We supply woodworking machines to furniture factories that make chairs, tables and beds in solid wood. Many still tenon their rails one end at a time, so we want a double-end CNC tenoning machine to sell and service under our own name.

1. It takes straight hardwood rails 45 to 130 mm wide and 18 to 45 mm thick, with 300 to 1,450 mm between the shoulders.
2. It cuts a round-ended tenon, 40 mm long to suit our customers' mortises, with a square shoulder at both ends. The distance between shoulders stays within 0.2 mm through a batch.
3. It makes 12 rails a minute, for a 65 x 35 mm rail with 45 x 14 mm tenons. One person tends it, loads at least ten such rails at a time from the floor, and lifts nothing above 1.75 m.
4. A new rail length is set from the control, from shortest to longest within 10 seconds.
5. After an emergency stop the cutters stand still within 5 seconds. The rail stays held until then, and also if the mains fails.
6. Factories provide 380 V three-phase with neutral, fused at 63 A, and air at 0.5 MPa. Installed motor and control rating is 16.5 kW. Extraction hoses fit 57 mm spigots.
7. The installation, with controls and floor cables, fits 5.0 x 2.1 m. The machine weighs at most 2,200 kg, for a 2.5 t fork truck.
8. One fitter with hand tools can change a cutter motor or a worn work stop on site, without drilling or reaming.
9. We expect to order 100 a year at an ex-works price of about USD 22,000. The builder is a maker of woodworking machines with its own steel fabrication shop. Its largest mill takes work 3.2 m long, and special tooling may cost USD 15,000 in all.

## Design

**Decisions**

1. **The rail stands still and the cutters go round it.** Passing rails between fixed cutters is quick, but leaves square-ended tenons. Here each end has a 5.5 kW, 12,000 rpm spindle on two servo axes, cross and lift, which carry a 90 mm cutter round the tenon. A 150 mm saw with a hogger sits 40 mm behind the cutter's face. It squares the tenon's end and chips up to 25 mm of overhang, so no offcut falls.

2. **Both stations move, on one screw.** With one station fixed, the other would travel 1,450 - 300 = 1,150 mm. A 32 x 10 screw, 2,672 mm between bearing shoulders, limits the speed: a plain 32 mm bar pinned at both ends whirls at about 540 rpm, and the thread's core of about 27 mm at about 460 rpm. I run it at 450 rpm, or 75 mm/s, and 1,150 mm would take 15 s. Right-hand and left-hand threads halve the travel to 575 mm and 7.7 s, and keep the rail centred. The two nuts also steady the screw: at most 1,740 mm stays free between them, where the core whirls at about 1,080 rpm. A 2.4 N m servo through a 3:1 belt gives 2.4 x 3 x 0.9 x 2π / 0.01 = 4,070 N for the two nuts together, far above the sliding friction. Its brake holds the setting through a batch.

3. **The bed is welded tube, milled once.** A cast bed would take much of the tooling money for its pattern. Two 200 x 100 x 12 tubes weigh about 275 kg together and rest on five foot tubes. The bed is 2,800 mm long, so the mill cuts all its rail seats in one holding. Each seat has a 3 mm shoulder that sets the rail straight.

4. **Cross and lift are sized by the small circle.** At 300 mm/s round a tenon 14 mm thick, the spindle follows a 52 mm radius: 0.3² / 0.052 = 1.7 m/s².
   - Cross: an estimated 240 kg needs about 415 N. A 5 N m servo on a 10 mm lead gives 2,830 N.
   - Lift: an estimated 65 kg needs about 750 N with its weight. A 4 N m servo gives 2,260 N, and its brake holds the head when power is off.
   - The cutter adds 4.4 / 0.045 = 98 N at rated torque.
   - The cross motor lies beside its beam and drives by belt. In line, it would stick out behind the machine.

5. **Clamp close to the cut.** The shoulder is only 14 mm outside the anvil's face. An 80 mm cylinder pulls a finger down with 2,260 N, directly above the work rest. The load centres 71 mm from the rod's head: 2,260 x 71 / 785 mm³ = 204 MPa in the 20 mm finger, or about 290 MPa if only its tip bears. It is therefore 42CrMo4. The load pulsates with every rail, so fatigue at the edge of the rod's head has to be worked out before release. Two bushes 185 mm apart take the moment, 2,260 x 89 / 185 = 1,090 N each.

6. **The stack is lowered, never dropped.** The largest rails, 1,580 mm long with overhang, fill the magazines with 0.13 x 1.58 x 0.53 m x 720 kg/m³ = 78 kg. Dropping that by 45 mm at every piece would batter rails and feed bars. Instead:
   - two shoes, 600 N each, lift the 770 N stack and lower it by one rail;
   - gates grip the second rail with 750 N each;
   - the shoes set the first rail on the feed bars.

   Each feed bar has six holes at 20 mm pitch for its dog, so the 330 mm stroke reaches the fence at every width.

7. **Air moves whatever needs no programmed position.** Servo feeders and clamps would add at least four drives. To save cost, there are five servos, where positions are programmed, and cylinders elsewhere.

8. **One round fit places, the second only sets the angle.** Spindle and head slide are drilled apart, so two round dowels would bind on any error in their distance. One dowel and a diamond pin, 170 mm apart, accept ±0.2 mm. The fence has a round hole and a slot 83 mm apart. Either part can be changed without reaming.

9. **A stop brakes first and releases last.** The inverters brake each cutter in 0.007 kg m² x 1,257 rad/s / 4.4 N m = 2 s. Check valves hold clamps, gates and shoes. Drive power drops after 3 s, and the clamps open only once both inverters report standstill. In a mains failure the cutters coast and the clamps stay shut.

10. **Cables follow the stations.** Two drag chains behind the bed feed them. Motor cables cross the floor in conduit. Air enters on the right station and oil on the left; each reaches the other through both chains. Bellows cover all servo axes, and two 57 mm ducts draw chips from each brush chamber. The cabinet door's earth lead hangs in a loop and is about 750 mm long: led straight across it would have about 400 mm, and the door's full swing takes about 490 mm.

**Making, for 100 machines a year**

- Bed, station bases, columns: S235 tube, bar and laser-cut plate, welded and stress-relieved before milling. Bearing pads are faced with the rail seats.
- Saddles, head slides, motor housings: sand-cast iron with at least 1.5° draft, two of each per machine. Three modest patterns replace much milling from solid.
- Bearing blocks and nut housings: C45, milled and bored.
- Anvils: flame-cut S355. Both bush seats are reamed in one pass, so that they line up.
- Magazines: laser-cut and bent stainless steel, 5 and 6 mm thick where the gates press.
- Covers, cabinet and console: mostly 2 mm sheet, laser-cut and folded. All cut sheet edges, the magazines' too, are deburred before bending, as they would cut the hands that load and service the machine.
- Bought: spindles, servos, screws, guides, bearings, belts, cylinders, valves, cutters, bellows and switchgear.

**Assembly and service**

1. Level and anchor the bed. Fit rails, blocks and length screw.
2. Hang the belt on the unflanged screw pulley, then bring in the motor with its pulley.
3. Lower the station bases on. Fit the cross axes and saddles.
4. Dowel the columns. Fit the lift axes and head slides.
5. Set the spindles on dowel and pin; add cutters, brushes and hoods.
6. Add clamps, feeders, magazines and discharge rods.
7. Wire the cabinet and console, connect air and oil, and test the stop circuit.

For a tool change, a spanner holds the arbor on its 41 mm flats. One pump oils all servo-axis guide blocks and ball nuts.

**Check against the brief**

| Need | Verdict |
|---|---|
| Rail sizes | Met for feeding, clamping and cutting: 40 to 145 mm wide, 16 to 50 mm thick, 250 to 1,620 mm between shoulders. Discharge of the narrowest rails is to be tested |
| Tenon | Met at 40 mm; another length needs another cutter |
| Shoulders within 0.2 mm | To be tested, once nut play, flexing and heat (0.017 mm per kelvin over 1,450 mm of steel) have been added up |
| 12 a minute | To be tested. Feed 0.8 s, clamp 0.2 s, 675 mm of cutter path 2.25 s, release and eject 0.75 s: 4.0 s, or 15 a minute, without acceleration. The next rail loads during the cut |
| Loading | Twelve 35 mm rails below the flare; magazine top at 1,575 mm. Reach through the safety fence is to be checked |
| Length change | Met: 7.7 s, without acceleration |
| Stop within 5 s, rail held | 2 s calculated; to be tested, as is the clamps' hold while the cutters coast without mains |
| Supply | Met: motors 16.05 kW plus about 0.3 kW of controls, of 16.5 kW; 43 A of 63 A; cylinder forces are reckoned at 0.5 MPa |
| Extraction | Met: 57 mm ducts |
| Floor space | About 4.4 x 1.85 m with the chain at full travel and the cabinet door shut; to be checked with the safety fence |
| Mass | About 1,980 kg estimated without the safety fence; to be weighed |
| Change on site | Met for spindle and fence |
| Price and tooling | Not costed; both sums are needed before release. Welded tube, air cylinders and only three patterns serve them |

Weak spots:

- Finished rails tip off the rest and drop about 65 mm onto the discharge rods. The lower stretch of each rod slopes 15°, so rails slide only at a friction below tan 15° = 0.27. The rods must be kept clean and waxed, and marking must be tested. The ejector pushes the middle of a 45 mm rail only 2.5 mm past the rest's front edge, so its tipping must be tested too. If rails stick or fail to tip, the lower stretch must be steeper or the ejector's stroke longer.
- The next feed must wait until the finished rail has cleared the feed arm, which may cost output. This wait and the acceleration must fit into the 1.0 s that 12 a minute leaves, which has to be worked out.
- The gates hold the full stack only if the friction coefficients at pad and rear guide add up to at least 770 / 1,500 = 0.51. This is to be tested. A slip could drop up to 78 kg onto a hand that clears a jam, so before release a solid catch must be added that carries the stack whenever anyone can reach under it; its place beside the shoes has to be worked out.
- Safe access for loading and discharge is missed: the only emergency stop is on the pedestal, and there is no interlocked fence. Each site needs a safety assessment. Before release each place for loading or discharge must get a stop button, and the machine an interlocked fence that stays locked until the cutters stand, even if the mains fails. Its openings for loading and discharge, price, mass and fit within 5.0 x 2.1 m have to be worked out. The stop buttons' places follow from those openings.
- The model doesn't show these changes yet: it lacks the stack's solid catch, the stop buttons at the places for loading and discharge, and the interlocked fence.

design.py (build123d, millimetres) builds the pieces and their assembly, and ends with product, the parts list, where each made piece names the folder of its shop programs. Its other words: bodies: what moves as one, the first standing still; joins: how the copies of a body hold; joints: a tree, each at 0 in the pose drawn; stops: copies that meet at the end of a range; loops: pins that close a linkage; couples: gears, screws, belts and cables; followers: pushed along until they touch; cables: drawn only; order: each copy with the way it comes from, and how far; show: about six seconds of the product at work; slings: cloth or cord fast to two bodies; carries: the load of its use; yearly: how many are made in a year; spec: the ratings, loads, sizes and flows of such a product; drives: what moves each axis; tools: tool points with their payload. Part 1 of 6:

FILE: design.py
"""Double-end CNC tenoner: two mirrored stations on one bed, with switch cabinet and control pedestal.

x runs along the bed from its middle, y to the rear from the bed's front face, z up from the floor.
Sizes of a station are those of the right one; the left one is its mirror image.
"""
import functools
from math import acos, atan2, cos, degrees, hypot, radians, sin, sqrt, tan

from build123d import *


def grid(firsts, seconds):
    return [(a, b) for a in firsts for b in seconds]


def about(half, middle=0):
    return (middle - half, middle + half)


def four(a, b, middle=(0, 0)):
    return grid(about(a, middle[0]), about(b, middle[1]))


def row(count, pitch, middle=0):
    return [middle + (k - (count - 1) / 2) * pitch for k in range(count)]


# ---------------------------------------------------------------- standards
PITCH = {3: 0.5, 4: 0.7, 5: 0.8, 6: 1, 8: 1.25, 10: 1.5, 12: 1.75, 16: 2}  # ISO 261 coarse
CLEAR = {3: 3.4, 4: 4.5, 5: 5.5, 6: 6.6, 8: 9, 10: 11, 12: 13.5}  # ISO 273 medium
CAP_HEAD = {3: (5.5, 2.5), 4: (7, 3), 5: (8.5, 4), 6: (10, 5), 8: (13, 6), 10: (16, 8), 12: (18, 10)}  # ISO 4762: head, key
BUTTON_HEAD = {4: (7.6, 2.2, 2.5), 5: (9.5, 2.75, 3), 6: (10.5, 3.3, 4)}  # ISO 7380: head, height, key
HEXAGON = {6: (10, 5.2), 8: (13, 6.8), 12: (18, 10.8)}  # ISO 4032: flats, height
WASHER_T, CLINCH_HOLE = 1.6, 5.4  # ISO 7089; self-clinching nut M4
GROMMET_HOLE, SMALL_HOLE, GROMMET_RIM = 44, 36, 4  # cable ways
COUNTERBORE = {6: 11, 8: 15, 10: 18, 12: 20}
SHEET, PLATE, LEAD_IN = 2, 10, 0.5
# Profile guides, ISO 12090: rail width, height, screw, hole pitch, metal under the screw's head
RAIL = {30: (28, 26, 8, 80, 14), 25: (23, 22, 6, 60, 13), 15: (15, 15, 4, 60, 9.5)}
RAIL_SCREW_L = {30: 25, 25: 25, 15: 16}
# Flanged blocks: width, length, height, half pitches of the holes, thread
BLOCK = {30: (90, 98, 42, (36, 26), 10), 25: (70, 84, 36, (28.5, 22.5), 8), 15: (47, 61, 24, (19, 15), 5)}
# Ball nuts, DIN 69051: body, flange, flats, length, half pitch of the holes, screw, axis to the carriage
NUT = {25: (40, 62, 48, 85, 18, 6, 40), 32: (50, 80, 62, 90, 23, 8, 46)}
NUT_SCREWS = {25: four(27, 14), 32: four(35, 14)}
NUT_HOUSING, NUT_FLANGE, LEAD = 50, 12, 10
JOURNAL, BEARING_D, BEARING_W, SHOULDER_D, SCREW_END = 20, 47, 14, 38, 17  # 7204 and 6204
SCREW_HEIGHT, BLOCK_FOOT, CAP_SIDE, CAP_T = 30, 20, 58, 8  # bearing blocks
PAD_T, DATUM_H = 6, 3  # seats of the bearing blocks and shoulders of the rails, milled in one holding of each weldment
STOP_T, BUFFER_L, BUFFER_PLATE = 20, 10, 4  # end stops of the ball nuts
BUFFER_SCREWS = {size: grid(about(NUT[size][0] / 2 + 7), [0]) for size in NUT}
SEAT_DEPTH = 2 * BEARING_W - 0.4  # the thrust pair stands proud, so that the cap nips its outer rings
CAP_SCREWS, THRUST_SCREWS, TAIL_SCREWS = four(21, 21), four(46, 9, (0, 10)), grid(about(46), [-10])
# Servo flanges, IEC 60072: pilot, half pitch of the holes, screw, shaft, its length, flange thickness
SERVO = {130: (110, 51.3, 8, 22, 55, 12), 80: (70, 31.8, 5, 19, 35, 8)}
SOCKET_D = (23, 17)  # M23 x 1 for power and M17 x 1 for the encoder, so that the plugs can't be swapped
ROTOR_Z, SPINDLE_CORE = (-100, -30), (62, (80, 230))
KEY_W, KEY_RISE = 6, 2.5  # DIN 6885
PULLEY = {24: 38.2, 40: 63.7, 72: 114.6}  # HTD 5M pitch diameters
BELT_W, BELT_T, PULLEY_W, HUB_D, HUB_SCREW_Z = 20, 3, 34, 38, 29
SPACER_D, SPACER_L, GUARD_DEPTH = 16, 42, 45

# ---------------------------------------------------------------- bed
BED_L, BED_W, BED_Y, BED_Z, END_T = 2800, 530, 265, 88, 20
BED_END = BED_L / 2
BED_IN = BED_END - END_T
FOOT_X, FOOT_TUBE, FOOT_PLATE, LEVELLER_Y = (-1315, -700, 0, 700, 1315), (140, 80, 6), (160, 110, 8), 247
ANCHOR_X = 38  # M12 floor anchor beside each leveller
BEAM, BEAM_Y = (100, 200, 12), 140
SKIRT_KNEE, SKIRT_ANGLE = 230, 34
RIB_X, RIB, RIB_Z, SHELF_L = (-1120, -800, -480, -160, 480, 800, 1120), (180, 150, 12), 175, 90
BED_BAR, BED_RAIL_L = (60, 15.5), 2720  # two bars, butted, carry each rail
BED_RAIL_Z = BED_Z + BEAM[1] + BED_BAR[1]
WAY_HALF, WAY_TOP = 205, 380  # bellows
BASE_Z = BED_RAIL_Z + BLOCK[30][2]
EAR_Z = BASE_Z + 10
LENGTH_SCREW_X, LENGTH_SCREW_Z, LENGTH_PULLEY_X = 1336, BASE_Z - NUT[32][6], 1404
LENGTH_END, CROSS_END, LIFT_END = 103, 96, 72  # driven ends of the screws
LENGTH_SOCKETS, CROSS_SOCKETS, LIFT_SOCKETS = (-84, -146), (-90, -172), (-84, -194)
LENGTH_MOTOR_Y, LENGTH_POSTS, LENGTH_GUARD_POSTS = 129, four(38, 58), grid([-55], about(52, LENGTH_SCREW_Z))
END_BOX, END_BOX_Z, LID_H, END_BOX_HOLE = (228, 400, 171), 205, 14, (50, 142)
END_BOX_SCREWS = [(-160, 222), (0, 222), (128, 222), (-100, 292)]
LID_HINGES, LID_HANDLE = about(172), grid([-62], about(50, 20))
HINGE_SCREWS, HINGE_PIN, LID_OPEN, DOOR_OPEN = grid(about(10), [-26]), (4, 4), 259, 180
TRIP_DOG_X, TRIP_DOG_H, TRIP_Y, TRIP_SWITCH_X = (98, 1206), 27, 28, (394, 815)  # each switch trips 0.5 past the end of travel
LEVER_PIVOT, LEVER_L, LEVER_SWING = -36, 48, 30  # it trips at 20 degrees
CHAIN_Y, CHAIN_R, CHAIN_LINKS, CHAIN_SECTION, CHAIN_PITCH, CHAIN_PIN, CHAIN_BEND = 600, 92, 14, (70, 44), 60, 14, 39
CHAIN_ENDS = ((1158, 474), (-540, BASE_Z - 47))  # moving ends
CHAIN_TRAY_SCREWS, CHAIN_SCREWS = grid((-190, 10), [-70]), [grid([x], about(20)) for x in (-20, 20)]

# ---------------------------------------------------------------- station base
AXIS_X = 710  # middle of cross beam, saddle and column
BASE_X, BASE_T, BASE_BLOCK_X = (330, 935), 20, (517, 882)
BASE_Y, BASE_TOP = about(WAY_HALF, BED_Y), BASE_Z + BASE_T
BASE_SCREWS = [p for c in grid(BASE_BLOCK_X, about(BEAM_Y, BED_Y)) for p in four(*BLOCK[30][3][::-1], c)]
BASE_STOCK, BASE_SEAT_W, BASE_TOOLING = 22, 106, four(80, 150, (AXIS_X, BED_Y))  # seats of blocks and nut, milled after welding
BASE_NUT_SCREWS = [(BASE_BLOCK_X[0] + b, BED_Y + a) for a, b in NUT_SCREWS[32]]
APRON_SCREWS, SWITCH_SCREWS = grid((365, 630, 895), [EAR_Z]), grid(about(10), [0])  # switch holes to EN 50047
TRIP_SCREWS = [(x + a, EAR_Z) for x in TRIP_SWITCH_X for a, _ in SWITCH_SCREWS]
CROSS_BEAM, CROSS_Y, RAIL_BAR, RAIL_X = (260, 180, 16), (80, 950), 40, 100
CROSS_TOP = BASE_TOP + CROSS_BEAM[1]
CROSS_RAIL_L, CROSS_BAR_L, CROSS_RAIL_Y, CROSS_SCREW_Y, CROSS_THREAD = 660, 636, 530, 906, 660
CROSS_SCREW_Z = CROSS_TOP + PAD_T + SCREW_HEIGHT
CROSS_MOTOR, MOTOR_PLATE_T, BELT_TAKE_UP = (201, 455), 12, 6
MOTOR_PLATE_SCREWS = four(122, 50, (0, BASE_TOP + 90)) + grid(about(60), [BASE_TOP + 8])
GUARD_POSTS = [(CROSS_MOTOR[0] * f, CROSS_SCREW_Z + (CROSS_MOTOR[1] - CROSS_SCREW_Z) * f) for f in (0.25, 0.5)]
JUNCTION, JUNCTION_AT, JUNCTION_POSTS, ENTRY_AT, ENTRY_W = (330, 136), (485, 470), grid(about(125), [0]), (30, 22), 18
BOARD, BOARD_POSTS, BOARD_HOLE, PILLAR_L = (150, 70, 1.6), four(69, 29), 3.2, 10
OUTPUT_X, OUTPUT_Y = row(8, 15), 25  # its headers for six coils, the service unit and the vent valve
CROSS_SWITCH, SENSOR_SCREWS = (700, CROSS_TOP - 23), grid((50, 64), [0])
CROSS_SENSORS, LIFT_SENSORS, LEAD_HOLE = (329, 731), (884, 1156), (54, 1025)  # they see the nut housing 1 past each end of travel
TEE_AT, TEE, TEE_SCREWS, TEE_PORTS = (868, 265), (36, 60, 40), grid([0], about(20)), (12, 28)  # ports: air, oil
DISTRIBUTOR_AT, DISTRIBUTOR_SCREWS, PLUG_Y = (905, 275), grid([0], about(60)), row(10, 31)
FEEDER_X, FEEDER_FRONT, FEEDER_Z, LEDGE_Z = (460, 790), -258, 388, 620
FRONT_SCREWS = grid((490, 625, 760), [FEEDER_Z + 5]) + [(465, 600), (785, 638)]
SIDE_BOX, SIDE_BOX_AT, SIDE_BOX_SCREWS = (130, 232, 127), (855, -140, 538), grid(about(90, -140), [677])
SIDE_BOX_HOLE, FEEDER_HOLES = (SIDE_BOX_AT[0], SIDE_BOX_AT[1] + 80), [(-72, 450), (-180, 465)]  # to the clamp, to the valves
SERVICE_AT, SERVICE_SCREWS = (-150, 695), grid(about(45), [-8])  # air unit on the right, oil pump on the left
AIR_PORT, AIR_THREAD, DUMP_VALVE = (55, 48, 12), (20.96, 1.814), (6, 46)  # outlet of the air unit, ISO 228 G1/2

# ---------------------------------------------------------------- saddle and column
SADDLE, SADDLE_Y, BLOCK_PITCH = (340, 340, 64), 660, 100
SADDLE_Z = CROSS_TOP + RAIL_BAR + BLOCK[25][2]
CARRIAGE_SCREWS = [p for c in four(RAIL_X, BLOCK_PITCH) for p in four(*BLOCK[25][3], c)] + NUT_SCREWS[25]
CARRIAGE_GRIP, DRAFT, CAST_R, RELIEF, PARTING_Z = 20, 1.5, 3, 7, 10
TOOLING_HOLES, FOOT_DRAINS = four(25, 112), four(60, 35, (0, 55))  # the mill holds the work by these
SADDLE_POCKETS, SADDLE_POCKET = grid([0], about(100)), (90, 90, 40)
CROSS_EARS, OILER_AT, OILER_SCREWS = grid(about(130), [20]), (50, 40), grid(about(40), [0])
HEAD_OILER, BASE_OILER, OUTLET_X, OUTLET_Z = (60, 12), (700, BED_Y), row(5, 14), (-24, 30)
CAM_AT = (160, -56)
CAM_SCREWS = grid([CAM_AT[0]], about(25, CAM_AT[1]))
COLUMN_Z, COLUMN_FOOT, COLUMN_FOOT_Y = SADDLE_Z + SADDLE[2], (320, 320, 27), 670
COLUMN_SCREWS, COLUMN_DOWELS = grid(about(140), (-56, 150)), [(-100, 152), (100, 152)]
FACE_Y, FACE_T, COLUMN_HALF, NECK_HALF, COLUMN_BACK = 621, 20, 150, 80, 790
FACE_Z, COLUMN_SHOULDER, COLUMN_TOP = COLUMN_Z + COLUMN_FOOT[2], 1320, 1396
LIFT_RAIL_L, LIFT_RAIL_Z, LIFT_SCREW_Z, LIFT_THREAD = 540, 1020, 1286, 480
LIFT_SCREW_Y = FACE_Y - PAD_T - SCREW_HEIGHT
HOUSING_H, HOUSING_FRONT, HOUSING_LIP = 132, -82, (66, 114)  # from the lift screw's shoulder
HOUSING_BODY, HOUSING_BOSS, HOUSING_SUNK = (82, 36, 137), 52, 53
HOUSING_WINDOW, HOUSING_WELL = (88, 60, 80), 80
HOUSING_SCREWS, HOUSING_COVER_SCREWS, COUPLING_Z = four(64, 19, (0, 72)), grid(about(72), [72]), 44
COUPLING_SCREW_Z, CLIP_AT, CLIP_Z = (14, 46), (882, 668), (875, 1207)

# ---------------------------------------------------------------- head
SPINDLE_Y, SPINDLE_Z, SPINDLE_X, SHOULDER_X = 455, 1075, 525, 420
SLIDE, SLIDE_WEB, SLIDE_PAD, SLIDE_LIP = (300, 310, 40), 32, 92, (18, 65)
SLIDE_Y = FACE_Y - RAIL_BAR - BLOCK[25][2]
UPPER_BELLOWS, LOWER_BELLOWS = (SPINDLE_Z + SLIDE[1] / 2, COLUMN_SHOULDER), (SPINDLE_Z - SLIDE[1] / 2, FACE_Z)
SPINDLE_SCREWS, NOSE_SCREWS, NOSE_D, SPINDLE_GLAND = grid((-100, 0, 100), about(69)), four(38, 48), 80, (355, 36)
SPINDLE_DOWELS = [(-50, 69), (50, -69)]  # round dowel, diamond pin
# Diamond pin: diameter and length of its p6 shank, its collar, its head and the collar's recess
PIN_SHANK, PIN_COLLAR, PIN_HEAD, PIN_RECESS = (10.02, 12), (14, 3), (9.93, 8), (15, 3.2)
PIN_LAND, PIN_FLANK = 1.5, 30
HOOD_X, HOOD_FRONT, HOOD_BACK, HOOD_CHAMFER = (527, 870), -115, 53, 38  # y and z from the spindle's axis
HOOD_HALF = SLIDE[1] / 2 + SHEET
HOOD_SCREWS = grid(about(110), [54])
COLLAR_X, COLLAR_SCREWS = (510, 560), grid([517], (-125, 0, 125))
DUCT_D, DUCT_WALL, DUCT_R, DUCT_ANGLE, DUCT_TILT, DUCT_RUN, DUCT_END = 57, 2, 86, 110, 19, 353, 30
DUCT_X, DUCT_AT = SPINDLE_X + 1 + DUCT_RUN, grid([-57], about(111))
BRUSH_PLATE_T, BRUSH_HALF, BRUSH_L = 20, (104, 155), 84
BRUSH_SCREWS, CHIP_GUARD_Y, CHIP_GUARD_T, CHIP_GUARD_SCREWS = four(88, 60), (60, 374), 3, grid([84], row(3, 110))
ARBOR_D, ARBOR_KEY, CUTTER_D, CUTTER_BODY, CUTTER_W, CUTTER_RECESS = 25, 8, 90, 84, 40, (38, 19)
HOOK, RELIEF_ANGLE, TOOTH, SPUR, ARBOR_KEY_L, ARBOR_KEY_Z = 20, 15, (14, 3), (12, 2), 36, 42
SAW_D, SAW_T, SAW_TEETH, HOGGER_W, ARBOR_CAP, ARBOR_FLATS = 150, 3, 24, 22, (36, 6), 41

# ---------------------------------------------------------------- clamp and discharge
WORK_Z, FENCE_Y = 985, 330
POST_X, POST_Y, POST_TOP, POST_SHELF, SHELF_HOLE = (337, 455), (200, 450), 820, (730, 750), (354, 280)
CYLINDER_SHELF, POST_HOLE, CLAMP_STUD, VENT_PORT = (640, 660), (372, 415), 32, (0, -14)
POST_SCREWS = grid((POST_Y[0] + 5, POST_Y[1] - 5), (382, 593, 804))
CLAMP_AT, CLAMP_SCREWS, CLAMP_ROD_D, BUSH_D, FINGER_D, FINGER_L, FINGER_Z = (386, 386), four(37, 37), 25, 28, 20, 120, 1008
ANVIL_T, ANVIL_TOP, ANVIL_SCREWS, ANVIL_RAMP = 40, 960, [(0, -150), (0, -75)], [(-112, 235), (-124, 232)]
ANVIL_OUTLINE = [(-171, 0), (54, 0), (54, 210), (-41, 210, 9), (-41, 235), *ANVIL_RAMP, (-124, 150, 20), (-171, 80)]
ANVIL_WINDOW = [(-30, 25, 9), (30, 25, 9), (30, 170, 9), (-30, 170, 9)]
FENCE, FENCE_Z, FENCE_SCREWS, FENCE_DOWELS = (24, 45, 192), 830, grid([343], (864, 901)), grid([343], (841, 924))
FENCE_SLOT = (2, 8.05)  # for the lower dowel, along the line to the upper one: between centres, width
EJECTOR_Z, EJECTOR_ROD = 1003, 38  # ISO 6432, bore 16: WF 22 and AM 16
ROD_D, ROD_TOP, ROD_LEGS, ROD_SLOPES, ROD_R = 18, (345, 948), (470, 490), (26.5, 15), 100
ROD_X = CLAMP_AT[0] - ANVIL_T / 2 - FENCE[0] - ROD_D / 2
ROD_KNEE = (ROD_TOP[0] - ROD_LEGS[0] * cos(radians(ROD_SLOPES[0])), ROD_TOP[1] - ROD_LEGS[0] * sin(radians(ROD_SLOPES[0])))
BRACE_W, BRACE_T, BRACE_Z = 30, 5, 722
BRACE_SCREWS = grid([ROD_X + (ROD_D + BRACE_W) / 2], (765, 800))
TRAY, TRAY_REAR, TRAY_SLOPE, TRAY_SCREWS = (197, 520, 3), (0, 669), 6.5, [(-20, 63), (-60, 18), (-220, 22)]
TRAY_HOLES, TRAY_SLOT = grid((-155, -110), [-150]), 16

# ---------------------------------------------------------------- feeder and magazine
DECK_Z, DECK_T, COVER_X, COVER_Y, COVER_TOP, COVER_R = 722, 15, (525, 792), (-610, 10), 860, 60
DECK_TOP, DECK_HOLE = DECK_Z + DECK_T, (745, -300)
COVER_SCREWS, OIL_HOLE, LOOP_AT, LOOP_D = grid((-520, -300), [DECK_Z + 8]), (605, -470), (555, -578), 25
SLACK_X, SLACK_Y, SLACK_Z = (710, 630, 550), (-535, -280), 820  # the blank sensor's lead lies in three runs and unrolls with the feed
FEED_X, FEED_RAIL_L, FEED_RAIL_Y, FEED_BLOCK_Y = 590, 600, -290, (-530, -360)
RAM, RAM_Y, RAM_Z = (50, 32), (-565, -100), DECK_TOP + BLOCK[15][2]
RAM_SCREWS = [p for y in FEED_BLOCK_Y for p in four(*BLOCK[15][3], (0, y))]
# ISO 15552, bore 40, stroke 330, from the rod's shoulder; with feet MS1: AH 36, TR 36, SA 491, XA 493, AT 4, WH 30, AM 24
FEED_CYLINDER_X, FEED_CYLINDER_H, FEED_FEET, FEED_FOOT_T = 672, 36, grid(about(18), (-493, -2)), 4
FEED_BARREL, FEED_CAPS, FEED_ROD_END, LUG_T = (-465, -30), (-450, -45), 24, 15
ARM_Y, ARM_Z, FEED_BAR_X, FEED_BAR_T = (-260, -190), (875, 895), 312, 22
FEED_BAR_H = WORK_Z - 1 - ARM_Z[1]  # the anvil's ramp lifts the blank off the bar
FEED_BAR_OUTLINE = [(-263, 0), (-172, 0), (-172, 65, 9), (35, 65), (35, 85), (27, FEED_BAR_H), (-263, FEED_BAR_H)]  # its flat reaches past the rear guide
FEED_BAR_SCREWS = grid([0], (-245, -205))
EYE_Y, EYE_Z, EYE_SCREWS = (-24, 10), (64, 84), grid((-14, 0), [74])  # the blank sensor looks up at the narrowest blank
FEED_BAR_NOSE = grid([0], (33, 69))
DOG_D, DOG_Y, DOG_HOLES = 24, -70, row(6, 20, -100)  # a hole for every 20 of the blank's width
VALVE_AT, VALVE_SCREWS = (590, -447), four(42, 80)
VALVE_Y = row(5, 27, VALVE_AT[1])  # feed, clamp, ejector, gate, shoe
FEED_HOLE = (DECK_HOLE[0], VALVE_Y[0])
STAND_AT, STAND_TUBE, STAND_BAR_X, STAND_Z = (752, -80), (60, 60, 5), (510, 820), (914, 944)
SET_RAIL_L, SET_RAIL_X, SET_BLOCK_X, SET_AXIS, SET_NUT_X = 180, 600, (592, 654), (-144, 929), (650, 680)
SET_LUG_T, SET_LUG_SCREWS, SET_NUT_SCREWS = 12, grid((-95, -65), [929]), grid([665], about(8, SET_AXIS[0]))
CARRIER_Z, CARRIER_T = STAND_Z[1] + BLOCK[15][2], 20
CARRIER_SCREWS = [p for x in SET_BLOCK_X for p in four(*BLOCK[15][3][::-1], (x, STAND_AT[1]))]
GREEN_X, GREEN_Y, GREEN_R, WING = (500, 836), (-337, -45), 50, (300, -300, 948)
GREEN_POSTS, GREEN_TOP = grid((720, 795), [STAND_AT[1]]), STAND_Z[1] + SPACER_L
MAG_X, MAG_Y, MAG_Z, MAG_T, MAG_FLARE, GATE_Z = (405, 485), (-112, 25), (927, 1575), 6, 1490, 1038
MAG_R, MAG_FOOT_T, SHOE_NOTCH_R = 9, 4, 8
MAG_FOOT_Z = CARRIER_Z + CARRIER_T + MAG_FOOT_T
GUIDE_Y, GUIDE_Z, GUIDE_STUDS, GUIDE_RANGE = -40, 1000, grid([-22], (1062, 1187, 1437)), (-80, 25)  # blanks 145 to 40 wide
MAG_SCREWS = grid((-95, -60), [CARRIER_Z + CARRIER_T / 2])
STAY_W, STAY_T, SHORT_STAY, LONG_STAY = 14, 10, (596, -80, 1290), (655, -40, 1425)  # foot x, y, top z
GUIDE_T, GUIDE_R, GUIDE_LEG, STACK_KG = 5, 6.5, 31, 100  # a magazine full of beech blanks 145 wide and 1750 long
GATE_AT, GATE_SCREWS, GATE_L, GATE_GRIP, GATE_PAD = (369, 1057), four(17, 17), 70, 65, (30, 10)  # the pad meets only the second blank, from 16 thick
SHOE_AT, SHOE_CYLINDER_SCREWS, SHOE_SCREWS, SHOE_DROP = (438, 1066), grid([0], (20, 130)), four(32, 11, (0, -20)), 94
SHOE_W, SHOE_L, SHOE_BODY, SHOE_RODS, SHOE_PORTS = 36, 88, (92, 40, 150), grid(about(22), [-20]), (42, 70)

# ---------------------------------------------------------------- cabinet and pedestal
CABINET_X, CABINET, CABINET_Z = -1758, (368, 660), (45, 1615)
FILTER_Z, FILTER_SIDE, FILTER_CUT, FILTER_SCREWS, FAN_D = (190, 1470), 255, 223, four(119, 119), 190
PANEL, PANEL_Z, PANEL_BUTTONS, BUTTON_HOLE = (204, 300), 1035, grid((-66, -15, 40), [1120]), 22.5  # IEC 60947-5-1
ISOLATOR_AT, ISOLATOR_SCREWS, INLET_AT, INLET_SCREWS = (0, 952), four(30, 30), (10, 425), grid(about(38), [0])
MAINS_DUCT, MAINS_DUCT_AT, MAINS_DUCT_SCREWS = (100, 60, 290), (-62, 698), four(39, 133)
CABINET_GLANDS, GLAND_HOLE, ELBOW_R = grid((135, 420, 495, 570), [100]), 40.5, 38
CABINET_FEET = four(CABINET[0] / 2 - 27, CABINET[1] / 2 - 24, (2, 0))
REBATE, GASKET_IN, GASKET_W = 45, 7, 10  # round the doorway
DOOR_Y, DOOR_Z, DOOR_HINGES, LOCK_AT = (24, 660), (60, 1600), (300, 1360), (75, 830)
CABINET_EARTH, DOOR_EARTH, BED_EARTH, LUG_BARREL = (590, 295), (570, 480), (155, 130), (14, 0)
MOUNT_X, MOUNT_Y, MOUNT_Z, MOUNT_T = 158, (110, 640), (260, 1580), 4
TRANSFORMER, TRANSFORMER_AT, TRANSFORMER_FEET = (150, 240, 210), (-90, 278), (60, 130)  # low, and opposite the mounting plate
# Switchgear: width, height, depth, places on the mounting plate
GEAR = {
    "Inverter": (140, 240, 170, grid((210, 370), [1410])), "Braking resistor": (50, 220, 30, grid((500, 580), [1410])),
    "Servo drive": (80, 180, 170, grid(row(5, 98, 375), [1100])), "Motion controller": (260, 140, 50, [(270, 850)]),
    "Power supply": (65, 125, 115, [(470, 850)]), "Safety relay": (68, 100, 115, [(570, 850)]),
    "Breaker": (100, 130, 70, [(180, 620)]), "Mains filter": (100, 150, 65, [(310, 620)]), "Contactor": (55, 85, 95, grid((415, 490), [620])),
    "Terminal strip": (280, 50, 45, [(470, 380)]), "Branch breakers": (198, 80, 70, [(222, 380)]), "Servo breaker": (54, 80, 70, [(580, 620)]),
}
PEDESTAL_AT, PEDESTAL_TURN = (-1862, -676), 36
PLINTH, PLINTH_BEVEL, PEDESTAL_TUBE, PEDESTAL_TUBE_Y = (520, 570, 75), 30, (100, 100, 4), 250
GROMMET_Z = 50
CONSOLE_W, CONSOLE = 480, [(60, 863), (60, 947), (170, 978), (250, 1256), (340, 1256), (340, 863)]
SCREEN, SCREEN_GLASS, SCREEN_CUT, SCREEN_SCREWS = (274, 193), (222, 130), (250, 170), four(131, 60)
DESK_BUTTONS, HANDLE_SCREWS, PENDANT_SCREWS = (-146, -48, 50, 148), grid(about(150), [905]), grid([255], (1000, 1060))
DESK_PLATE, SCREEN_INSET = (380, 60, 1), (254, 170)
CONSOLE_BACK_SCREWS, PENDANT_GLAND = grid([326], (900, 1220)), (190, 170)

# ---------------------------------------------------------------- travel from the pose as drawn
LENGTH_RANGE, CROSS_RANGE, LIFT_RANGE, SET_RANGE = (-295, 390), (-305, 45), (-165, 55), (-50, 5)
LENGTH_OVERRUN, CROSS_OVERRUN, LIFT_OVERRUN = 2, 12, 7  # from there to the buffers; a stop from full speed takes 1, 9 and 5.5
FEED_STROKE, CLAMP_STROKE, GATE_STROKE, SHOE_STROKE, EJECT_STROKE = 330, 50, 10, 75, 50

S235, DC01, C45, CRMO, IRON = "mild steel S235", "steel DC01", "steel C45", "alloy steel 42CrMo4", "cast iron"
INOX, ALU = "stainless steel 304", "aluminium 6061-T6"
WHITE, GREEN, GREY, BLACK = "#e6e8ea paint", "#5cb82a paint", "#d5d8d6 paint", "#17181a plastic"
BLACKENED, ZINC = "blackened steel", "zinc steel"

# ================================================================ features
ADD, CUT = Mode.ADD, Mode.SUBTRACT
WAYS = {"+x": (1, 0, 0), "-x": (-1, 0, 0), "+y": (0, 1, 0), "-y": (0, -1, 0), "+z": (0, 0, 1), "-z": (0, 0, -1)}
PIECES, DRAWING = {}, []


def across(axis, at):
    """The sketch plane across x (y, z), y (x, z) or z (x, y), or parallel to a given plane, and the way it is extruded."""
    if isinstance(axis, Plane):
        return axis.offset(at), axis.z_dir
    return {"x": Plane.YZ.offset(at), "y": Plane.XZ.offset(-at), "z": Plane.XY.offset(at)}[axis], Vector(WAYS["+" + axis])


def outline(plane, corners):
    """A polygon; a corner's third number is its radius."""
    with BuildSketch(plane) as sketch:
        Polygon(*[c[:2] for c in corners], align=None)
        for a, b, radius in (c for c in corners if len(c) == 3 and c[2]):
            fillet(sketch.vertices().sort_by_distance((a, b, 0))[0], radius)
    return sketch.sketch


def rect(a, b, r=0):
    return [(a[0], b[0], r), (a[1], b[0], r), (a[1], b[1], r), (a[0], b[1], r)]


def octagon(a, b, c):
    return [(a, c - b), (a, b - c), (a - c, b), (c - a, b), (-a, b - c), (-a, c - b), (c - a, -b), (a - c, -b)]


def both_sides(half):
    """A symmetric outline from its right half, listed upward."""
    return half + [(-c[0], *c[1:]) for c in half[::-1]]


def prism(axis, span, corners, mode=ADD, taper=0):
    plane, way = across(axis, span[0])
    sketch = outline(plane, corners)
    way = way if span[1] > span[0] else -way
    face = sketch.face() if sketch.face().normal_at().dot(way) > 0 else -sketch.face()
    extrude(face, abs(span[1] - span[0]), taper=taper, mode=mode)


def block(x, y, z, mode=ADD, r=0):
    prism("z", z, rect(x, y, r), mode)


def rod(axis, span, d, spots=((0, 0),), mode=ADD):
    plane, way = across(axis, min(span))
    with BuildSketch(plane) as sketch:
        with Locations(*spots):
            Circle(d / 2)
    extrude(sketch.sketch, abs(span[1] - span[0]), dir=way, mode=mode)


def pads(axis, span, size, spots, mode=ADD, r=0):
    """A pattern of like rectangles."""
    plane, way = across(axis, min(span))
    with BuildSketch(plane) as sketch:
        with Locations(*spots):
            RectangleRounded(*size, r) if r else Rectangle(*size)
    extrude(sketch.sketch, abs(span[1] - span[0]), dir=way, mode=mode)


def slots(axis, span, length, width, spots, angle=0):
    plane, way = across(axis, min(span))
    with BuildSketch(plane) as sketch:
        with Locations(*spots):
            SlotCenterToCenter(length, width, rotation=angle)
    extrude(sketch.sketch, abs(span[1] - span[0]), dir=way, mode=CUT)


def turned(profile, mode=ADD):
    """Revolves (radius, z) corners about z."""
    revolve(outline(Plane.XZ, profile), Axis.Z, mode=mode)


def ring(bore, d, span, c=0.3):
    (z0, z1), a, b = span, bore / 2, d / 2
    turned([(a + c, z0), (b - c, z0), (b, z0 + c), (b, z1 - c), (b - c, z1), (a + c, z1), (a, z1 - c), (a, z0 + c)])


def sleeve(bore, d, length, c=0.3):
    a, b = bore / 2, d / 2
    turned([(a, 0), (b - c, 0), (b, c), (b, length - c), (b - c, length), (a, length)])


def seat(d, floor, mouth):
    """A bore on z with a lead-in at its mouth."""
    edge = mouth - LEAD_IN if mouth > floor else mouth + LEAD_IN
    turned([(0, floor), (d / 2, floor), (d / 2, edge), (d / 2 + LEAD_IN, mouth), (0, mouth)], CUT)


def tube(axis, span, section, middle=(0, 0)):
    """Hollow section, EN 10210."""
    w, h, wall = section
    pads(axis, span, (w, h), [middle], r=1.5 * wall)
    pads(axis, span, (w - 2 * wall, h - 2 * wall), [middle], CUT, r=0.5 * wall)


def drill(way, at, spots, d, depth):
    """Holes from the face at `at`, going the given way."""
    rod(way[1], (at, at + depth * sum(WAYS[way])), d, spots, CUT)


def counterbore(way, at, spots, m, depth, sunk):
    drill(way, at, spots, CLEAR[m], depth)
    drill(way, at, spots, COUNTERBORE[m], sunk)


def thread(way, at, spots, d, length, male=False, pitch=None):
    """Lists a thread with the piece that is being drawn."""
    for spot in spots:
        start = across(way[1], at)[0].from_local_coords(spot)
        ends = {"from": list(start), "to": list(start + Vector(WAYS[way]) * length)}
        DRAWING[-1].append({"male": male, "d": d, "pitch": pitch or PITCH[d], **ends})


def tap(way, at, spots, m, depth, blind=False):
    """Tapped holes; a blind one is drilled three pitches deeper."""
    drill(way, at, spots, m, depth)
    if blind:
        drill(way, at, spots, round(m - PITCH[m], 1), depth + 3 * PITCH[m])
    thread(way, at, spots, m, depth)


def folded(axis, span, path, t=SHEET, r=None):
    """Sheet bent along a path; the metal lies to its left. A corner's third number is its own inside radius."""
    points = [Vector(*p[:2]) for p in path]
    lefts = [Vector(0, 0, 1).cross((b - a).normalized()) for a, b in zip(points, points[1:])]
    near, far = [], []
    for corner, point, before, after in zip(path, points, lefts[:1] + lefts, lefts + lefts[-1:]):
        inside, turn = corner[2] if len(corner) == 3 else r or t, before.cross(after).Z
        radii = (0, 0) if abs(turn) < 1e-9 else (inside + t, inside) if turn > 0 else (inside, inside + t)
        other = point + (before + after) * (t / (1 + before.dot(after)))
        near.append((point.X, point.Y, radii[0]))
        far.append((other.X, other.Y, radii[1]))
    prism(axis, span, near + far[::-1])


def flange(middle, out, up, width, length, angle=90, t=SHEET, r=None, spread=0):
    """Bends a flange toward `up` on the sheet's edge whose lower rim has that middle. Gives the same for its free edge."""
    middle, out, up, r = Vector(middle), Vector(out).normalized(), Vector(up), r or t
    hinge = Axis(middle + up * (t + r), out.cross(up))
    revolve(outline(Plane(middle, up.cross(out), out), rect(about(width / 2), (0, t))), hinge, angle)
    a = radians(angle)
    on, over = out * cos(a) + up * sin(a), up * cos(a) - out * sin(a)
    root = hinge.position - over * (t + r)
    prism(Plane(root, on.cross(over), over), (0, t), both_sides([(width / 2, 0), (width / 2 + spread, length)]))
    return root + on * length, on, over


def pan(w, l, h, t=SHEET):
    """A floor on z = 0 with four walls bent up, relieved at the corners."""
    a, b = w / 2 - 2 * t, l / 2 - 2 * t
    prism("z", (0, t), octagon(a, b, t / 2))
    for x, y in ((1, 0), (-1, 0), (0, 1), (0, -1)):
        flange((a * x, b * y, 0), (x, y, 0), (0, 0, 1), 2 * (b if x else a) - t, h - 2 * t, t=t)


def other_hand(part):
    with BuildPart() as p:
        mirror(part, Plane.YZ)
    return p.part


def listed(**facts):
    """Enters make_<piece> in the parts list."""
    def enter(make):
        folder = make.__name__.removeprefix("make_")
        entry = PIECES[folder.replace("_", " ").capitalize()] = dict(facts) if "bought" in facts else {"folder": folder, **facts}

        @functools.cache
        @functools.wraps(make)
        def draw():
            DRAWING.append([])
            part, threads = make(), DRAWING.pop()
            if threads and ("bought" in entry or "threads" in entry):
                entry["threads"] = threads
            return part
        return draw
    return enter


def made(material, finish, **more):
    return listed(material=material, finish=finish, **more)


def bought(name, finish, grams, **more):
    return listed(bought=name, finish=finish, grams=grams, **more)


def rail_holes(size, length, middle=0):
    return row(round(length / RAIL[size][3]), RAIL[size][3], middle)


def shifted(spots, by):
    return [(a + by[0], b + by[1]) for a, b in spots]


# ================================================================ bed: MIG welded, stress-relieved, then machined
@made(S235, WHITE)
def make_foot_tube():
    with BuildPart() as p:
        tube("y", about(BED_W / 2), FOOT_TUBE)
        tap("+z", -FOOT_TUBE[1] / 2, grid([0], about(LEVELLER_Y)), 12, FOOT_TUBE[2])  # in line with the foot plates
        drill("+z", -FOOT_TUBE[1] / 2, [(s * ANCHOR_X, -s * LEVELLER_Y) for s in (-1, 1)], CLEAR[12], FOOT_TUBE[2])
    return p.part


@made(S235, WHITE)
def make_foot_plate():
    w, l, t = FOOT_PLATE
    with BuildPart() as p:
        block(about(w / 2), about(l / 2, 12), (0, t), r=14)
        tap("-z", t, [(0, 0)], 12, t)
        drill("-z", t, [(ANCHOR_X, 0)], CLEAR[12], t)
    return p.part


@made(S235, WHITE)
def make_bed_beam():
    with BuildPart() as p:
        tube("x", about(BED_IN), BEAM)
    return p.part


@made(S235, WHITE)
def make_bed_rib():
    w, h, t = RIB
    with BuildPart() as p:
        prism("x", about(t / 2), octagon(w / 2, h / 2, 10))
        rod("x", about(t / 2), 60, mode=CUT)
    return p.part


def screw_slot(size, span, play):
    """Open toward the carriage, so that the ball screw drops in."""
    slots("z", span, 40, size + play, [(0, -20)], 90)


@made(S235, WHITE)
def make_stop_rib():
    """A rib that rises round the length screw and carries a buffer; origin on the screw's axis, y downward."""
    half, (top, bottom) = RIB[0] / 2, about(RIB[1] / 2, LENGTH_SCREW_Z - RIB_Z)
    with BuildPart() as p:
        prism("z", (-STOP_T, 0), both_sides([(45, -20), (half - 10, top), (half, top + 10), (half, bottom - 10), (half - 10, bottom)]))
        screw_slot(32, (-STOP_T, 0), 5)
        tap("-z", 0, BUFFER_SCREWS[32], 5, STOP_T)
    return p.part


@made(S235, WHITE)
def make_bearing_shelf():
    with BuildPart() as p:
        block((-SHELF_L, 0), about(RIB[0] / 2), (-END_T, 0))
        tap("-z", 0, [(LENGTH_SCREW_X - BED_IN + b, a) for a, b in THRUST_SCREWS], 8, END_T)
    return p.part


@made(S235, WHITE)
def make_tail_shelf():
    with BuildPart() as p:
        block((0, SHELF_L), about(RIB[0] / 2), (-END_T, 0))
        tap("-z", 0, [(BED_IN - LENGTH_SCREW_X + b, a) for a, b in TAIL_SCREWS], 8, END_T)
    return p.part


def rail_bar(size, width, height, length):
    """Along y, its seat on z = 0; the rail is pushed against the shoulder."""
    half, edge = width / 2, -RAIL[size][0] / 2
    prism("y", about(length / 2), [(-half, -height), (half, -height), (half, 0), (edge, 0), (edge, DATUM_H), (-half, DATUM_H)])


@made(S235, WHITE)
def make_bed_rail_bar():
    with BuildPart() as p:
        rail_bar(30, *BED_BAR, BED_RAIL_L / 2)
        tap("-z", 0, grid([0], rail_holes(30, BED_RAIL_L / 2)), 8, BED_BAR[1])
    return p.part


def skirt():
    """Upright side and slope; the slope's lower rim meets the beam and leaves a groove for the weld."""
    run = BED_W / 2 - BEAM_Y - BEAM[0] / 2 - PLATE * sin(radians(SKIRT_ANGLE))
    folded("x", about(BED_IN), [(run, SKIRT_KNEE + run * tan(radians(SKIRT_ANGLE))), (0, SKIRT_KNEE), (0, BED_Z)], PLATE, 12)


@made(S235, WHITE)
def make_front_skirt():
    with BuildPart() as p:
        skirt()
    return p.part


def chain_tray_places():
    """The right chain lies on its tray, the left one in it."""
    drop = 2 * CHAIN_R + CHAIN_SECTION[1] / 2 + 6
    (right_x, right_z), (left_x, left_z) = CHAIN_ENDS
    return [Pos(right_x + 190, BED_W, right_z - drop), Pos(left_x + 190, BED_W, left_z - drop - 3) * Rot(0, 180, 0)]


@made(S235, WHITE)
def make_rear_skirt():
    spots = [(place * Pos(x, 0, z)).position for place in chain_tray_places() for x, z in CHAIN_TRAY_SCREWS]
    with BuildPart() as p:
        skirt()
        tap("+y", 0, [(-s.X, s.Z) for s in spots], 6, PLATE)
    return p.part


def end_plate():
    half, rise = BED_W / 2, (BED_W / 2 - WAY_HALF) * tan(radians(SKIRT_ANGLE))
    prism("x", about(END_T / 2), both_sides([(half, BED_Z), (half, SKIRT_KNEE, 22), (WAY_HALF, SKIRT_KNEE + rise), (WAY_HALF, BASE_TOP + 4)]))
    tap("+y", -WAY_HALF, [(0, EAR_Z)], 5, 12, blind=True)
    tap("-y", WAY_HALF, [(0, EAR_Z)], 5, 12, blind=True)


@made(S235, WHITE)
def make_tail_end_plate():
    with BuildPart() as p:
        end_plate()
        tap("+x", -END_T / 2, [BED_EARTH], 6, END_T)
    return p.part


@made(S235, WHITE)
def make_drive_end_plate():
    with BuildPart() as p:
        end_plate()
        slots("x", about(END_T / 2), 100, 26, [(0, LENGTH_SCREW_Z + 50)], 90)  # the screw drops in
        pads("x", about(END_T / 2), (96, 42), grid(about(BEAM_Y), [BASE_Z - 19]), CUT, r=3)  # the blocks run on
        tap("-x", END_T / 2, shifted(LENGTH_POSTS, (LENGTH_MOTOR_Y, LENGTH_SCREW_Z)) + LENGTH_GUARD_POSTS + END_BOX_SCREWS, 6, END_T)
    return p.part


@made(S235, WHITE)
def make_trip_dog():
    with BuildPart() as p:
        rod("z", (-10, TRIP_DOG_H), 16)
        split(bisect_by=Plane.XY.rotated((SKIRT_ANGLE, 0, 0)))
        tap("-z", TRIP_DOG_H, [(0, 0)], 8, 15, blind=True)
    return p.part


@made(S235, WHITE)
def make_chain_tray():
    with BuildPart() as p:
        folded("x", about(210), [(120, 0), (0, 0), (0, -85)], 3)
        drill("+y", 0, CHAIN_TRAY_SCREWS, CLEAR[6], 3)
        drill("-z", 0, four(170, 20, (0, CHAIN_Y - BED_W)), CLEAR[5], 3)
    return p.part


@made(S235, BLACKENED)
def make_length_motor_plate():
    pilot, half, m = SERVO[80][:3]
    with BuildPart() as p:
        block(about(52), about(72), (0, PLATE), r=8)
        rod("z", (0, PLATE), pilot + 0.4, mode=CUT)
        tap("-z", PLATE, four(half, half), m, PLATE)
        slots("z", (0, PLATE), 5, 7.5, LENGTH_POSTS)  # to tension the belt
    return p.part


@made(DC01, WHITE)
def make_length_guard():
    """Shuts the belt off from the end box; its tongue covers the slot in the end plate."""
    top, edge, half = BASE_TOP + 4.5 + SHEET, SPACER_L - SHEET, END_BOX[1] / 2 - 2 * SHEET
    rear = LENGTH_MOTOR_Y - 57
    with BuildPart() as p:
        prism("z", (top - SHEET, top), [(4, -half, 2), (edge, -half), (edge, half, 2), (4, half, 2), (4, 20, 2), (2 - END_T, 20, 2), (2 - END_T, -20, 2), (4, -20, 2)])
        flange((edge, (rear - half) / 2, top), (1, 0, 0), (0, 0, -1), rear + half, top - END_BOX_Z - 11)
        drill("+x", SPACER_L, LENGTH_GUARD_POSTS, CLEAR[6], SHEET)
    return p.part


@made("free-cutting steel 11SMnPb30", ZINC)
def make_spacer():
    with BuildPart() as p:
        sleeve(CLEAR[6], SPACER_D, SPACER_L)
    return p.part


@made(DC01, GREEN)
def make_end_box():
    w, l, h = END_BOX
    with BuildPart() as p:
        pan(w, l, h)
        prism("x", (-w / 2, SHEET - w / 2), rect((-70, 182), (27, h + 10), 4), CUT)
        drill("+x", -w / 2, shifted(END_BOX_SCREWS, (0, -END_BOX_Z)), CLEAR[6], SHEET)
        drill("-y", l / 2, [END_BOX_HOLE], SMALL_HOLE, SHEET)  # motor cables
        drill("-x", w / 2, [s for y in LID_HINGES for s in shifted(HINGE_SCREWS, (y, h + LID_H))], CLINCH_HOLE, SHEET)
    return p.part


@made(DC01, GREEN)
def make_end_box_lid():
    w, l, _ = END_BOX
    with BuildPart() as p:
        pan(w, l, LID_H)
        drill("+z", 0, [(w / 2 + b, y + a) for y in LID_HINGES for a, b in HINGE_SCREWS], CLINCH_HOLE, SHEET)
        drill("+z", 0, [(x, -y) for x, y in LID_HANDLE], CLEAR[6], SHEET)
    return p.part


# ================================================================ screw supports, alike on all five axes
def bearing_block(span, screws):
    foot, half = SCREW_HEIGHT - BLOCK_FOOT, CAP_SIDE / 2
    prism("z", span, both_sides([(half + 1, -half), (half + 1, foot, 8.5), (54, foot), (54, SCREW_HEIGHT)]))
    drill("+y", foot, screws, CLEAR[8], BLOCK_FOOT)
    rod("z", span, SHOULDER_D, mode=CUT)


@made(C45, BLACKENED)
def make_thrust_block():
    with BuildPart() as p:
        bearing_block((-8, SEAT_DEPTH), THRUST_SCREWS)
        seat(BEARING_D, 0, SEAT_DEPTH)  # H7
        tap("-z", SEAT_DEPTH, CAP_SCREWS, 5, 11, blind=True)
    return p.part


@made(C45, BLACKENED)
def make_tail_block():
    with BuildPart() as p:
        bearing_block((-22, 2), TAIL_SCREWS)
        seat(BEARING_D, -BEARING_W - 2, 2)  # H7, with room for the screw to grow
    return p.part


@made(S235, BLACKENED)
def make_bearing_cap():
    with BuildPart() as p:
        block(about(CAP_SIDE / 2), about(CAP_SIDE / 2), (0, CAP_T), r=8)
        rod("z", (0, CAP_T), SHOULDER_D, mode=CUT)
        drill("-z", CAP_T, CAP_SCREWS, CLEAR[5], CAP_T)
    return p.part


def bearing_pad(half, span, screws, m):
    """Welded on, then faced with the rail seats and tapped through into the wall below; origin on the screw's axis."""
    with BuildPart() as p:
        block(about(half), (SCREW_HEIGHT, SCREW_HEIGHT + PAD_T), span)
        tap("+y", SCREW_HEIGHT, screws, m, PAD_T)
    return p.part


@made(S235, WHITE)
def make_thrust_pad():
    return bearing_pad(60, (-12.5, 32.5), THRUST_SCREWS, 8)


@made(S235, WHITE)
def make_tail_pad():
    return bearing_pad(60, (-25, 5), TAIL_SCREWS, 8)

@made(S235, WHITE)
def make_housing_pad():
    return bearing_pad(NECK_HALF, (39, 104), HOUSING_SCREWS, 10)


@made(S235, WHITE)
def make_stop_plate():
    with BuildPart() as p:
        prism("z", (-STOP_T, 0), both_sides([(38, -20, 4), (38, SCREW_HEIGHT + PAD_T)]))
        screw_slot(25, (-STOP_T, 0), 5)
        tap("-z", 0, BUFFER_SCREWS[25], 5, STOP_T)
    return p.part


def nut_housing(size):
    body, rim, flats, _, half, m, drop = NUT[size]
    with BuildPart() as p:
        block(about(rim / 2 + 5), (-drop, flats / 2 + 3), about(NUT_HOUSING / 2))
        seat(body, -NUT_HOUSING / 2, NUT_HOUSING / 2)  # H7
        tap("-z", NUT_HOUSING / 2, four(half, half), m, 16, blind=True)
        tap("+y", -drop, NUT_SCREWS[size], 8, 13, blind=True)
    return p.part


@made(C45, BLACKENED)
def make_nut_housing():
    return nut_housing(25)


@made(C45, BLACKENED)
def make_length_nut_housing():
    return nut_housing(32)


# ================================================================ station base: MIG welded, stress-relieved, then machined
@made(S235, WHITE)
def make_base_plate_right():
    ears, under = grid((BASE_X[0] + 10, BASE_X[1] - 10), [EAR_Z - BASE_Z]), BASE_T - BASE_STOCK
    with BuildPart() as p:
        block(BASE_X, BASE_Y, (under, BASE_T))
        pads("z", (under, 0), (BASE_SEAT_W, 2 * WAY_HALF), grid(BASE_BLOCK_X, [BED_Y]), CUT)
        drill("-z", BASE_T, BASE_TOOLING, CLEAR[6], BASE_STOCK)
        drill("-z", BASE_T, BASE_SCREWS, CLEAR[10], BASE_T)
        drill("-z", BASE_T, BASE_NUT_SCREWS, CLEAR[8], BASE_T)
        drill("-z", BASE_T, [TEE_AT], 9, BASE_T)  # oil line
        tap("+z", under, shifted(OILER_SCREWS, BASE_OILER), 5, 11, blind=True)
        tap("-z", BASE_T, shifted(DISTRIBUTOR_SCREWS, DISTRIBUTOR_AT) + shifted(TEE_SCREWS, TEE_AT), 5, BASE_T)
        tap("+y", BASE_Y[0], shifted(TRIP_SCREWS, (0, -BASE_Z)), 4, 10, blind=True)
        tap("+y", BASE_Y[0], ears + shifted(APRON_SCREWS, (0, -BASE_Z)), 5, 12, blind=True)
        tap("-y", BASE_Y[1], ears, 5, 12, blind=True)
    return p.part


@made(S235, WHITE)
def make_base_plate_left():
    return other_hand(make_base_plate_right())


@made(S235, WHITE)
def make_apron():
    with BuildPart() as p:
        prism("y", about(1.5), rect((BASE_X[0] + 22, BASE_X[1] - 22), (BED_RAIL_Z, BASE_TOP), 2))
        drill("+y", -1.5, APRON_SCREWS, CLEAR[5], 3)
        drill("+y", -1.5, TRIP_SCREWS, CLEAR[4], 3)
    return p.part


@made(S235, WHITE)
def make_cross_beam_right():
    w, h, wall = CROSS_BEAM
    with BuildPart() as p:
        tube("y", CROSS_Y, CROSS_BEAM, (0, BASE_TOP + h / 2))
        tap("-z", CROSS_TOP, shifted(THRUST_SCREWS, (0, CROSS_SCREW_Y)) + shifted(TAIL_SCREWS, (0, CROSS_SCREW_Y - CROSS_THREAD)), 8, wall)
        tap("-z", CROSS_TOP, [(x, y) for x, _ in SENSOR_SCREWS for y in CROSS_SENSORS], 4, wall)
        tap("-y", CROSS_Y[1], MOTOR_PLATE_SCREWS, 8, 18, blind=True)
        tap("-x", w / 2, shifted(JUNCTION_POSTS, JUNCTION_AT), 6, wall)
        tap("-x", w / 2, shifted(BOARD_POSTS, JUNCTION_AT), 3, 8, blind=True)
        tap("-x", w / 2, shifted(SWITCH_SCREWS, CROSS_SWITCH), 4, 8, blind=True)
    return p.part


@made(S235, WHITE)
def make_cross_beam_left():
    return other_hand(make_cross_beam_right())


def axis_rail_bar(length):
    with BuildPart() as p:
        rail_bar(25, RAIL_BAR, RAIL_BAR, length)
        tap("-z", 0, grid([0], rail_holes(25, length)), 6, 15, blind=True)
    return p.part


@made(S235, WHITE)
def make_cross_rail_bar():
    return axis_rail_bar(CROSS_BAR_L)


@made(S235, WHITE)
def make_bulkhead():
    inner, outer = FEEDER_X[0], AXIS_X + COLUMN_HALF - 5
    with BuildPart() as p:
        prism("y", about(END_T / 2), [(inner, BASE_TOP), (outer - 15, BASE_TOP), (outer - 15, CROSS_TOP), (outer, CROSS_TOP + 30), (outer, 655, 5), (inner, 655, 5)])
        tap("-y", END_T / 2, shifted(CROSS_EARS, (AXIS_X, SADDLE_Z)), 5, END_T)
    return p.part


@made(S235, WHITE)
def make_feeder_box_right():
    inner, outer = FEEDER_X
    with BuildPart() as p:
        folded("y", (FEEDER_FRONT, BASE_Y[0]), [(inner, LEDGE_Z), (inner, FEEDER_Z), (outer, FEEDER_Z), (outer, DECK_Z)], PLATE, 12)
        tap("+y", FEEDER_FRONT, FRONT_SCREWS, 5, 12, blind=True)
        tap("-x", outer, SIDE_BOX_SCREWS + shifted(SERVICE_SCREWS, SERVICE_AT), 6, PLATE)
        drill("+x", inner, FEEDER_HOLES[:1], SMALL_HOLE, PLATE)
        drill("-x", outer, FEEDER_HOLES[1:], SMALL_HOLE, PLATE)
    return p.part


@made(S235, WHITE)
def make_feeder_box_left():
    return other_hand(make_feeder_box_right())


def tray_place():
    return Pos(COVER_X[0], *TRAY_REAR) * Rot(TRAY_SLOPE, 0, 0)


def tray_holes():
    return [tuple((tray_place() * Pos(0, y, z)).position)[1:] for y, z in TRAY_SCREWS]


@made(S235, WHITE)
def make_feeder_ledge_right():
    x = COVER_X[0] + PLATE
    with BuildPart() as p:
        folded("y", (FEEDER_FRONT, BASE_Y[0]), [(FEEDER_X[0], LEDGE_Z), (x, LEDGE_Z), (x, DECK_Z)], PLATE, 12)
        tap("+x", COVER_X[0], tray_holes()[1:], 5, PLATE)
    return p.part


@made(S235, WHITE)
def make_feeder_ledge_left():
    return other_hand(make_feeder_ledge_right())


def deck_outline(inset):
    (x0, x1), (y0, y1) = COVER_X, COVER_Y
    return [(x0 + inset, y1), (x0 + inset, y0 + inset, 2 * SHEET - inset), (x1 - inset, y0 + inset, COVER_R - inset), (x1 - inset, y1)]


@made(S235, WHITE)
def make_deck_right():
    with BuildPart() as p:
        prism("z", (0, DECK_T), deck_outline(SHEET))
        tap("-z", DECK_T, grid([FEED_X], rail_holes(15, FEED_RAIL_L, FEED_RAIL_Y)), 4, DECK_T)
        tap("-z", DECK_T, shifted(FEED_FEET, (FEED_CYLINDER_X, RAM_Y[1])), 8, DECK_T)
        tap("-z", DECK_T, shifted(VALVE_SCREWS, VALVE_AT), 5, DECK_T)
        drill("-z", DECK_T, [DECK_HOLE, FEED_HOLE], GROMMET_HOLE, DECK_T)
        tap("+x", COVER_X[0] + SHEET, shifted(COVER_SCREWS + tray_holes()[:1], (0, -DECK_Z)), 5, 12, blind=True)
        tap("-x", COVER_X[1] - SHEET, shifted(COVER_SCREWS, (0, -DECK_Z)), 5, 12, blind=True)
        drill("+z", 0, [LOOP_AT], LOOP_D + 1, DECK_T)
    return p.part


@made(S235, WHITE)
def make_deck_left():
    return other_hand(make_deck_right())


@made(S235, WHITE)
def make_stand_post():
    with BuildPart() as p:
        tube("z", (0, STAND_Z[0] - DECK_TOP), STAND_TUBE)
        drill("+y", -STAND_TUBE[1] / 2, [(0, 30)], 4.5, STAND_TUBE[2])  # vent
    return p.part


@made(S235, WHITE)
def make_stand_bar():
    h, back = STAND_Z[1] - STAND_Z[0], (0, -STAND_AT[1])
    with BuildPart() as p:
        block(STAND_BAR_X, about(STAND_TUBE[1] / 2), about(h / 2))
        tap("-z", h / 2, grid(rail_holes(15, SET_RAIL_L, SET_RAIL_X), [0]), 4, 10, blind=True)
        tap("-z", h / 2, shifted(GREEN_POSTS, back), 6, 14, blind=True)
        tap("-x", STAND_BAR_X[1], [(y + back[1], 0) for y, _ in SET_LUG_SCREWS], 6, 12, blind=True)
    return p.part


@made(S235, WHITE)
def make_clamp_post_right():
    (x0, x1), (y0, y1) = POST_X, POST_Y
    with BuildPart() as p:
        folded("z", (BASE_TOP, POST_TOP), [(x0, y0), (x1, y0), (x1, y1), (x0, y1)], PLATE, 12)
        block((SHOULDER_X - 25, x1), POST_Y, (POST_SHELF[1], POST_TOP), CUT)  # the brush passes here
        tap("+x", x0, POST_SCREWS, 5, 12, blind=True)
        tap("+y", y0, BRACE_SCREWS, 6, PLATE)
        drill("+y", y0, [POST_HOLE], SMALL_HOLE, PLATE)
    return p.part


@made(S235, WHITE)
def make_clamp_post_left():
    return other_hand(make_clamp_post_right())


@made(S235, WHITE)
def make_post_shelf():
    """The upper one carries the anvil, the lower one the clamp cylinder."""
    x0, x1 = POST_X[0] - CLAMP_AT[0], POST_X[1] - PLATE - CLAMP_AT[0]
    y0, y1 = POST_Y[0] + PLATE - CLAMP_AT[1], POST_Y[1] - PLATE - CLAMP_AT[1]
    t = POST_SHELF[1] - POST_SHELF[0]
    with BuildPart() as p:
        prism("z", about(t / 2), [(x0, y0), (x1, y0, 14), (x1, y1, 14), (x0, y1)])
        rod("z", about(t / 2), 32, mode=CUT)
        drill("-z", t / 2, ANVIL_SCREWS, CLEAR[10], t)
        drill("-z", t / 2, [(SHELF_HOLE[0] - CLAMP_AT[0], SHELF_HOLE[1] - CLAMP_AT[1])], 15, t)  # hoses to the ejector
        tap("-z", t / 2, CLAMP_SCREWS, 8, t)
    return p.part


@made(S235, WHITE)
def make_chain_arm():
    with BuildPart() as p:
        tube("x", (0, CHAIN_ENDS[0][0] - AXIS_X), (40, 40, 3))
    return p.part


@made(S235, WHITE)
def make_chain_post():
    h = CHAIN_ENDS[0][1] + CHAIN_SECTION[1] / 2 + 12 - BASE_TOP
    with BuildPart() as p:
        folded("x", (-44, 0), [(95, h), (0, h), (0, -40)], 6, 8)
        drill("-z", h, shifted(CHAIN_SCREWS[0], (0, 50)), CLEAR[5], 6)
    return p.part


@made(S235, WHITE)
def make_chain_hanger():
    h = BASE_TOP - CHAIN_ENDS[1][1] - CHAIN_SECTION[1] / 2 - 6
    with BuildPart() as p:
        block((-100, -4), about(30), (-h, 0))
        drill("-z", 0, CHAIN_SCREWS[0], CLEAR[5], h)
    return p.part
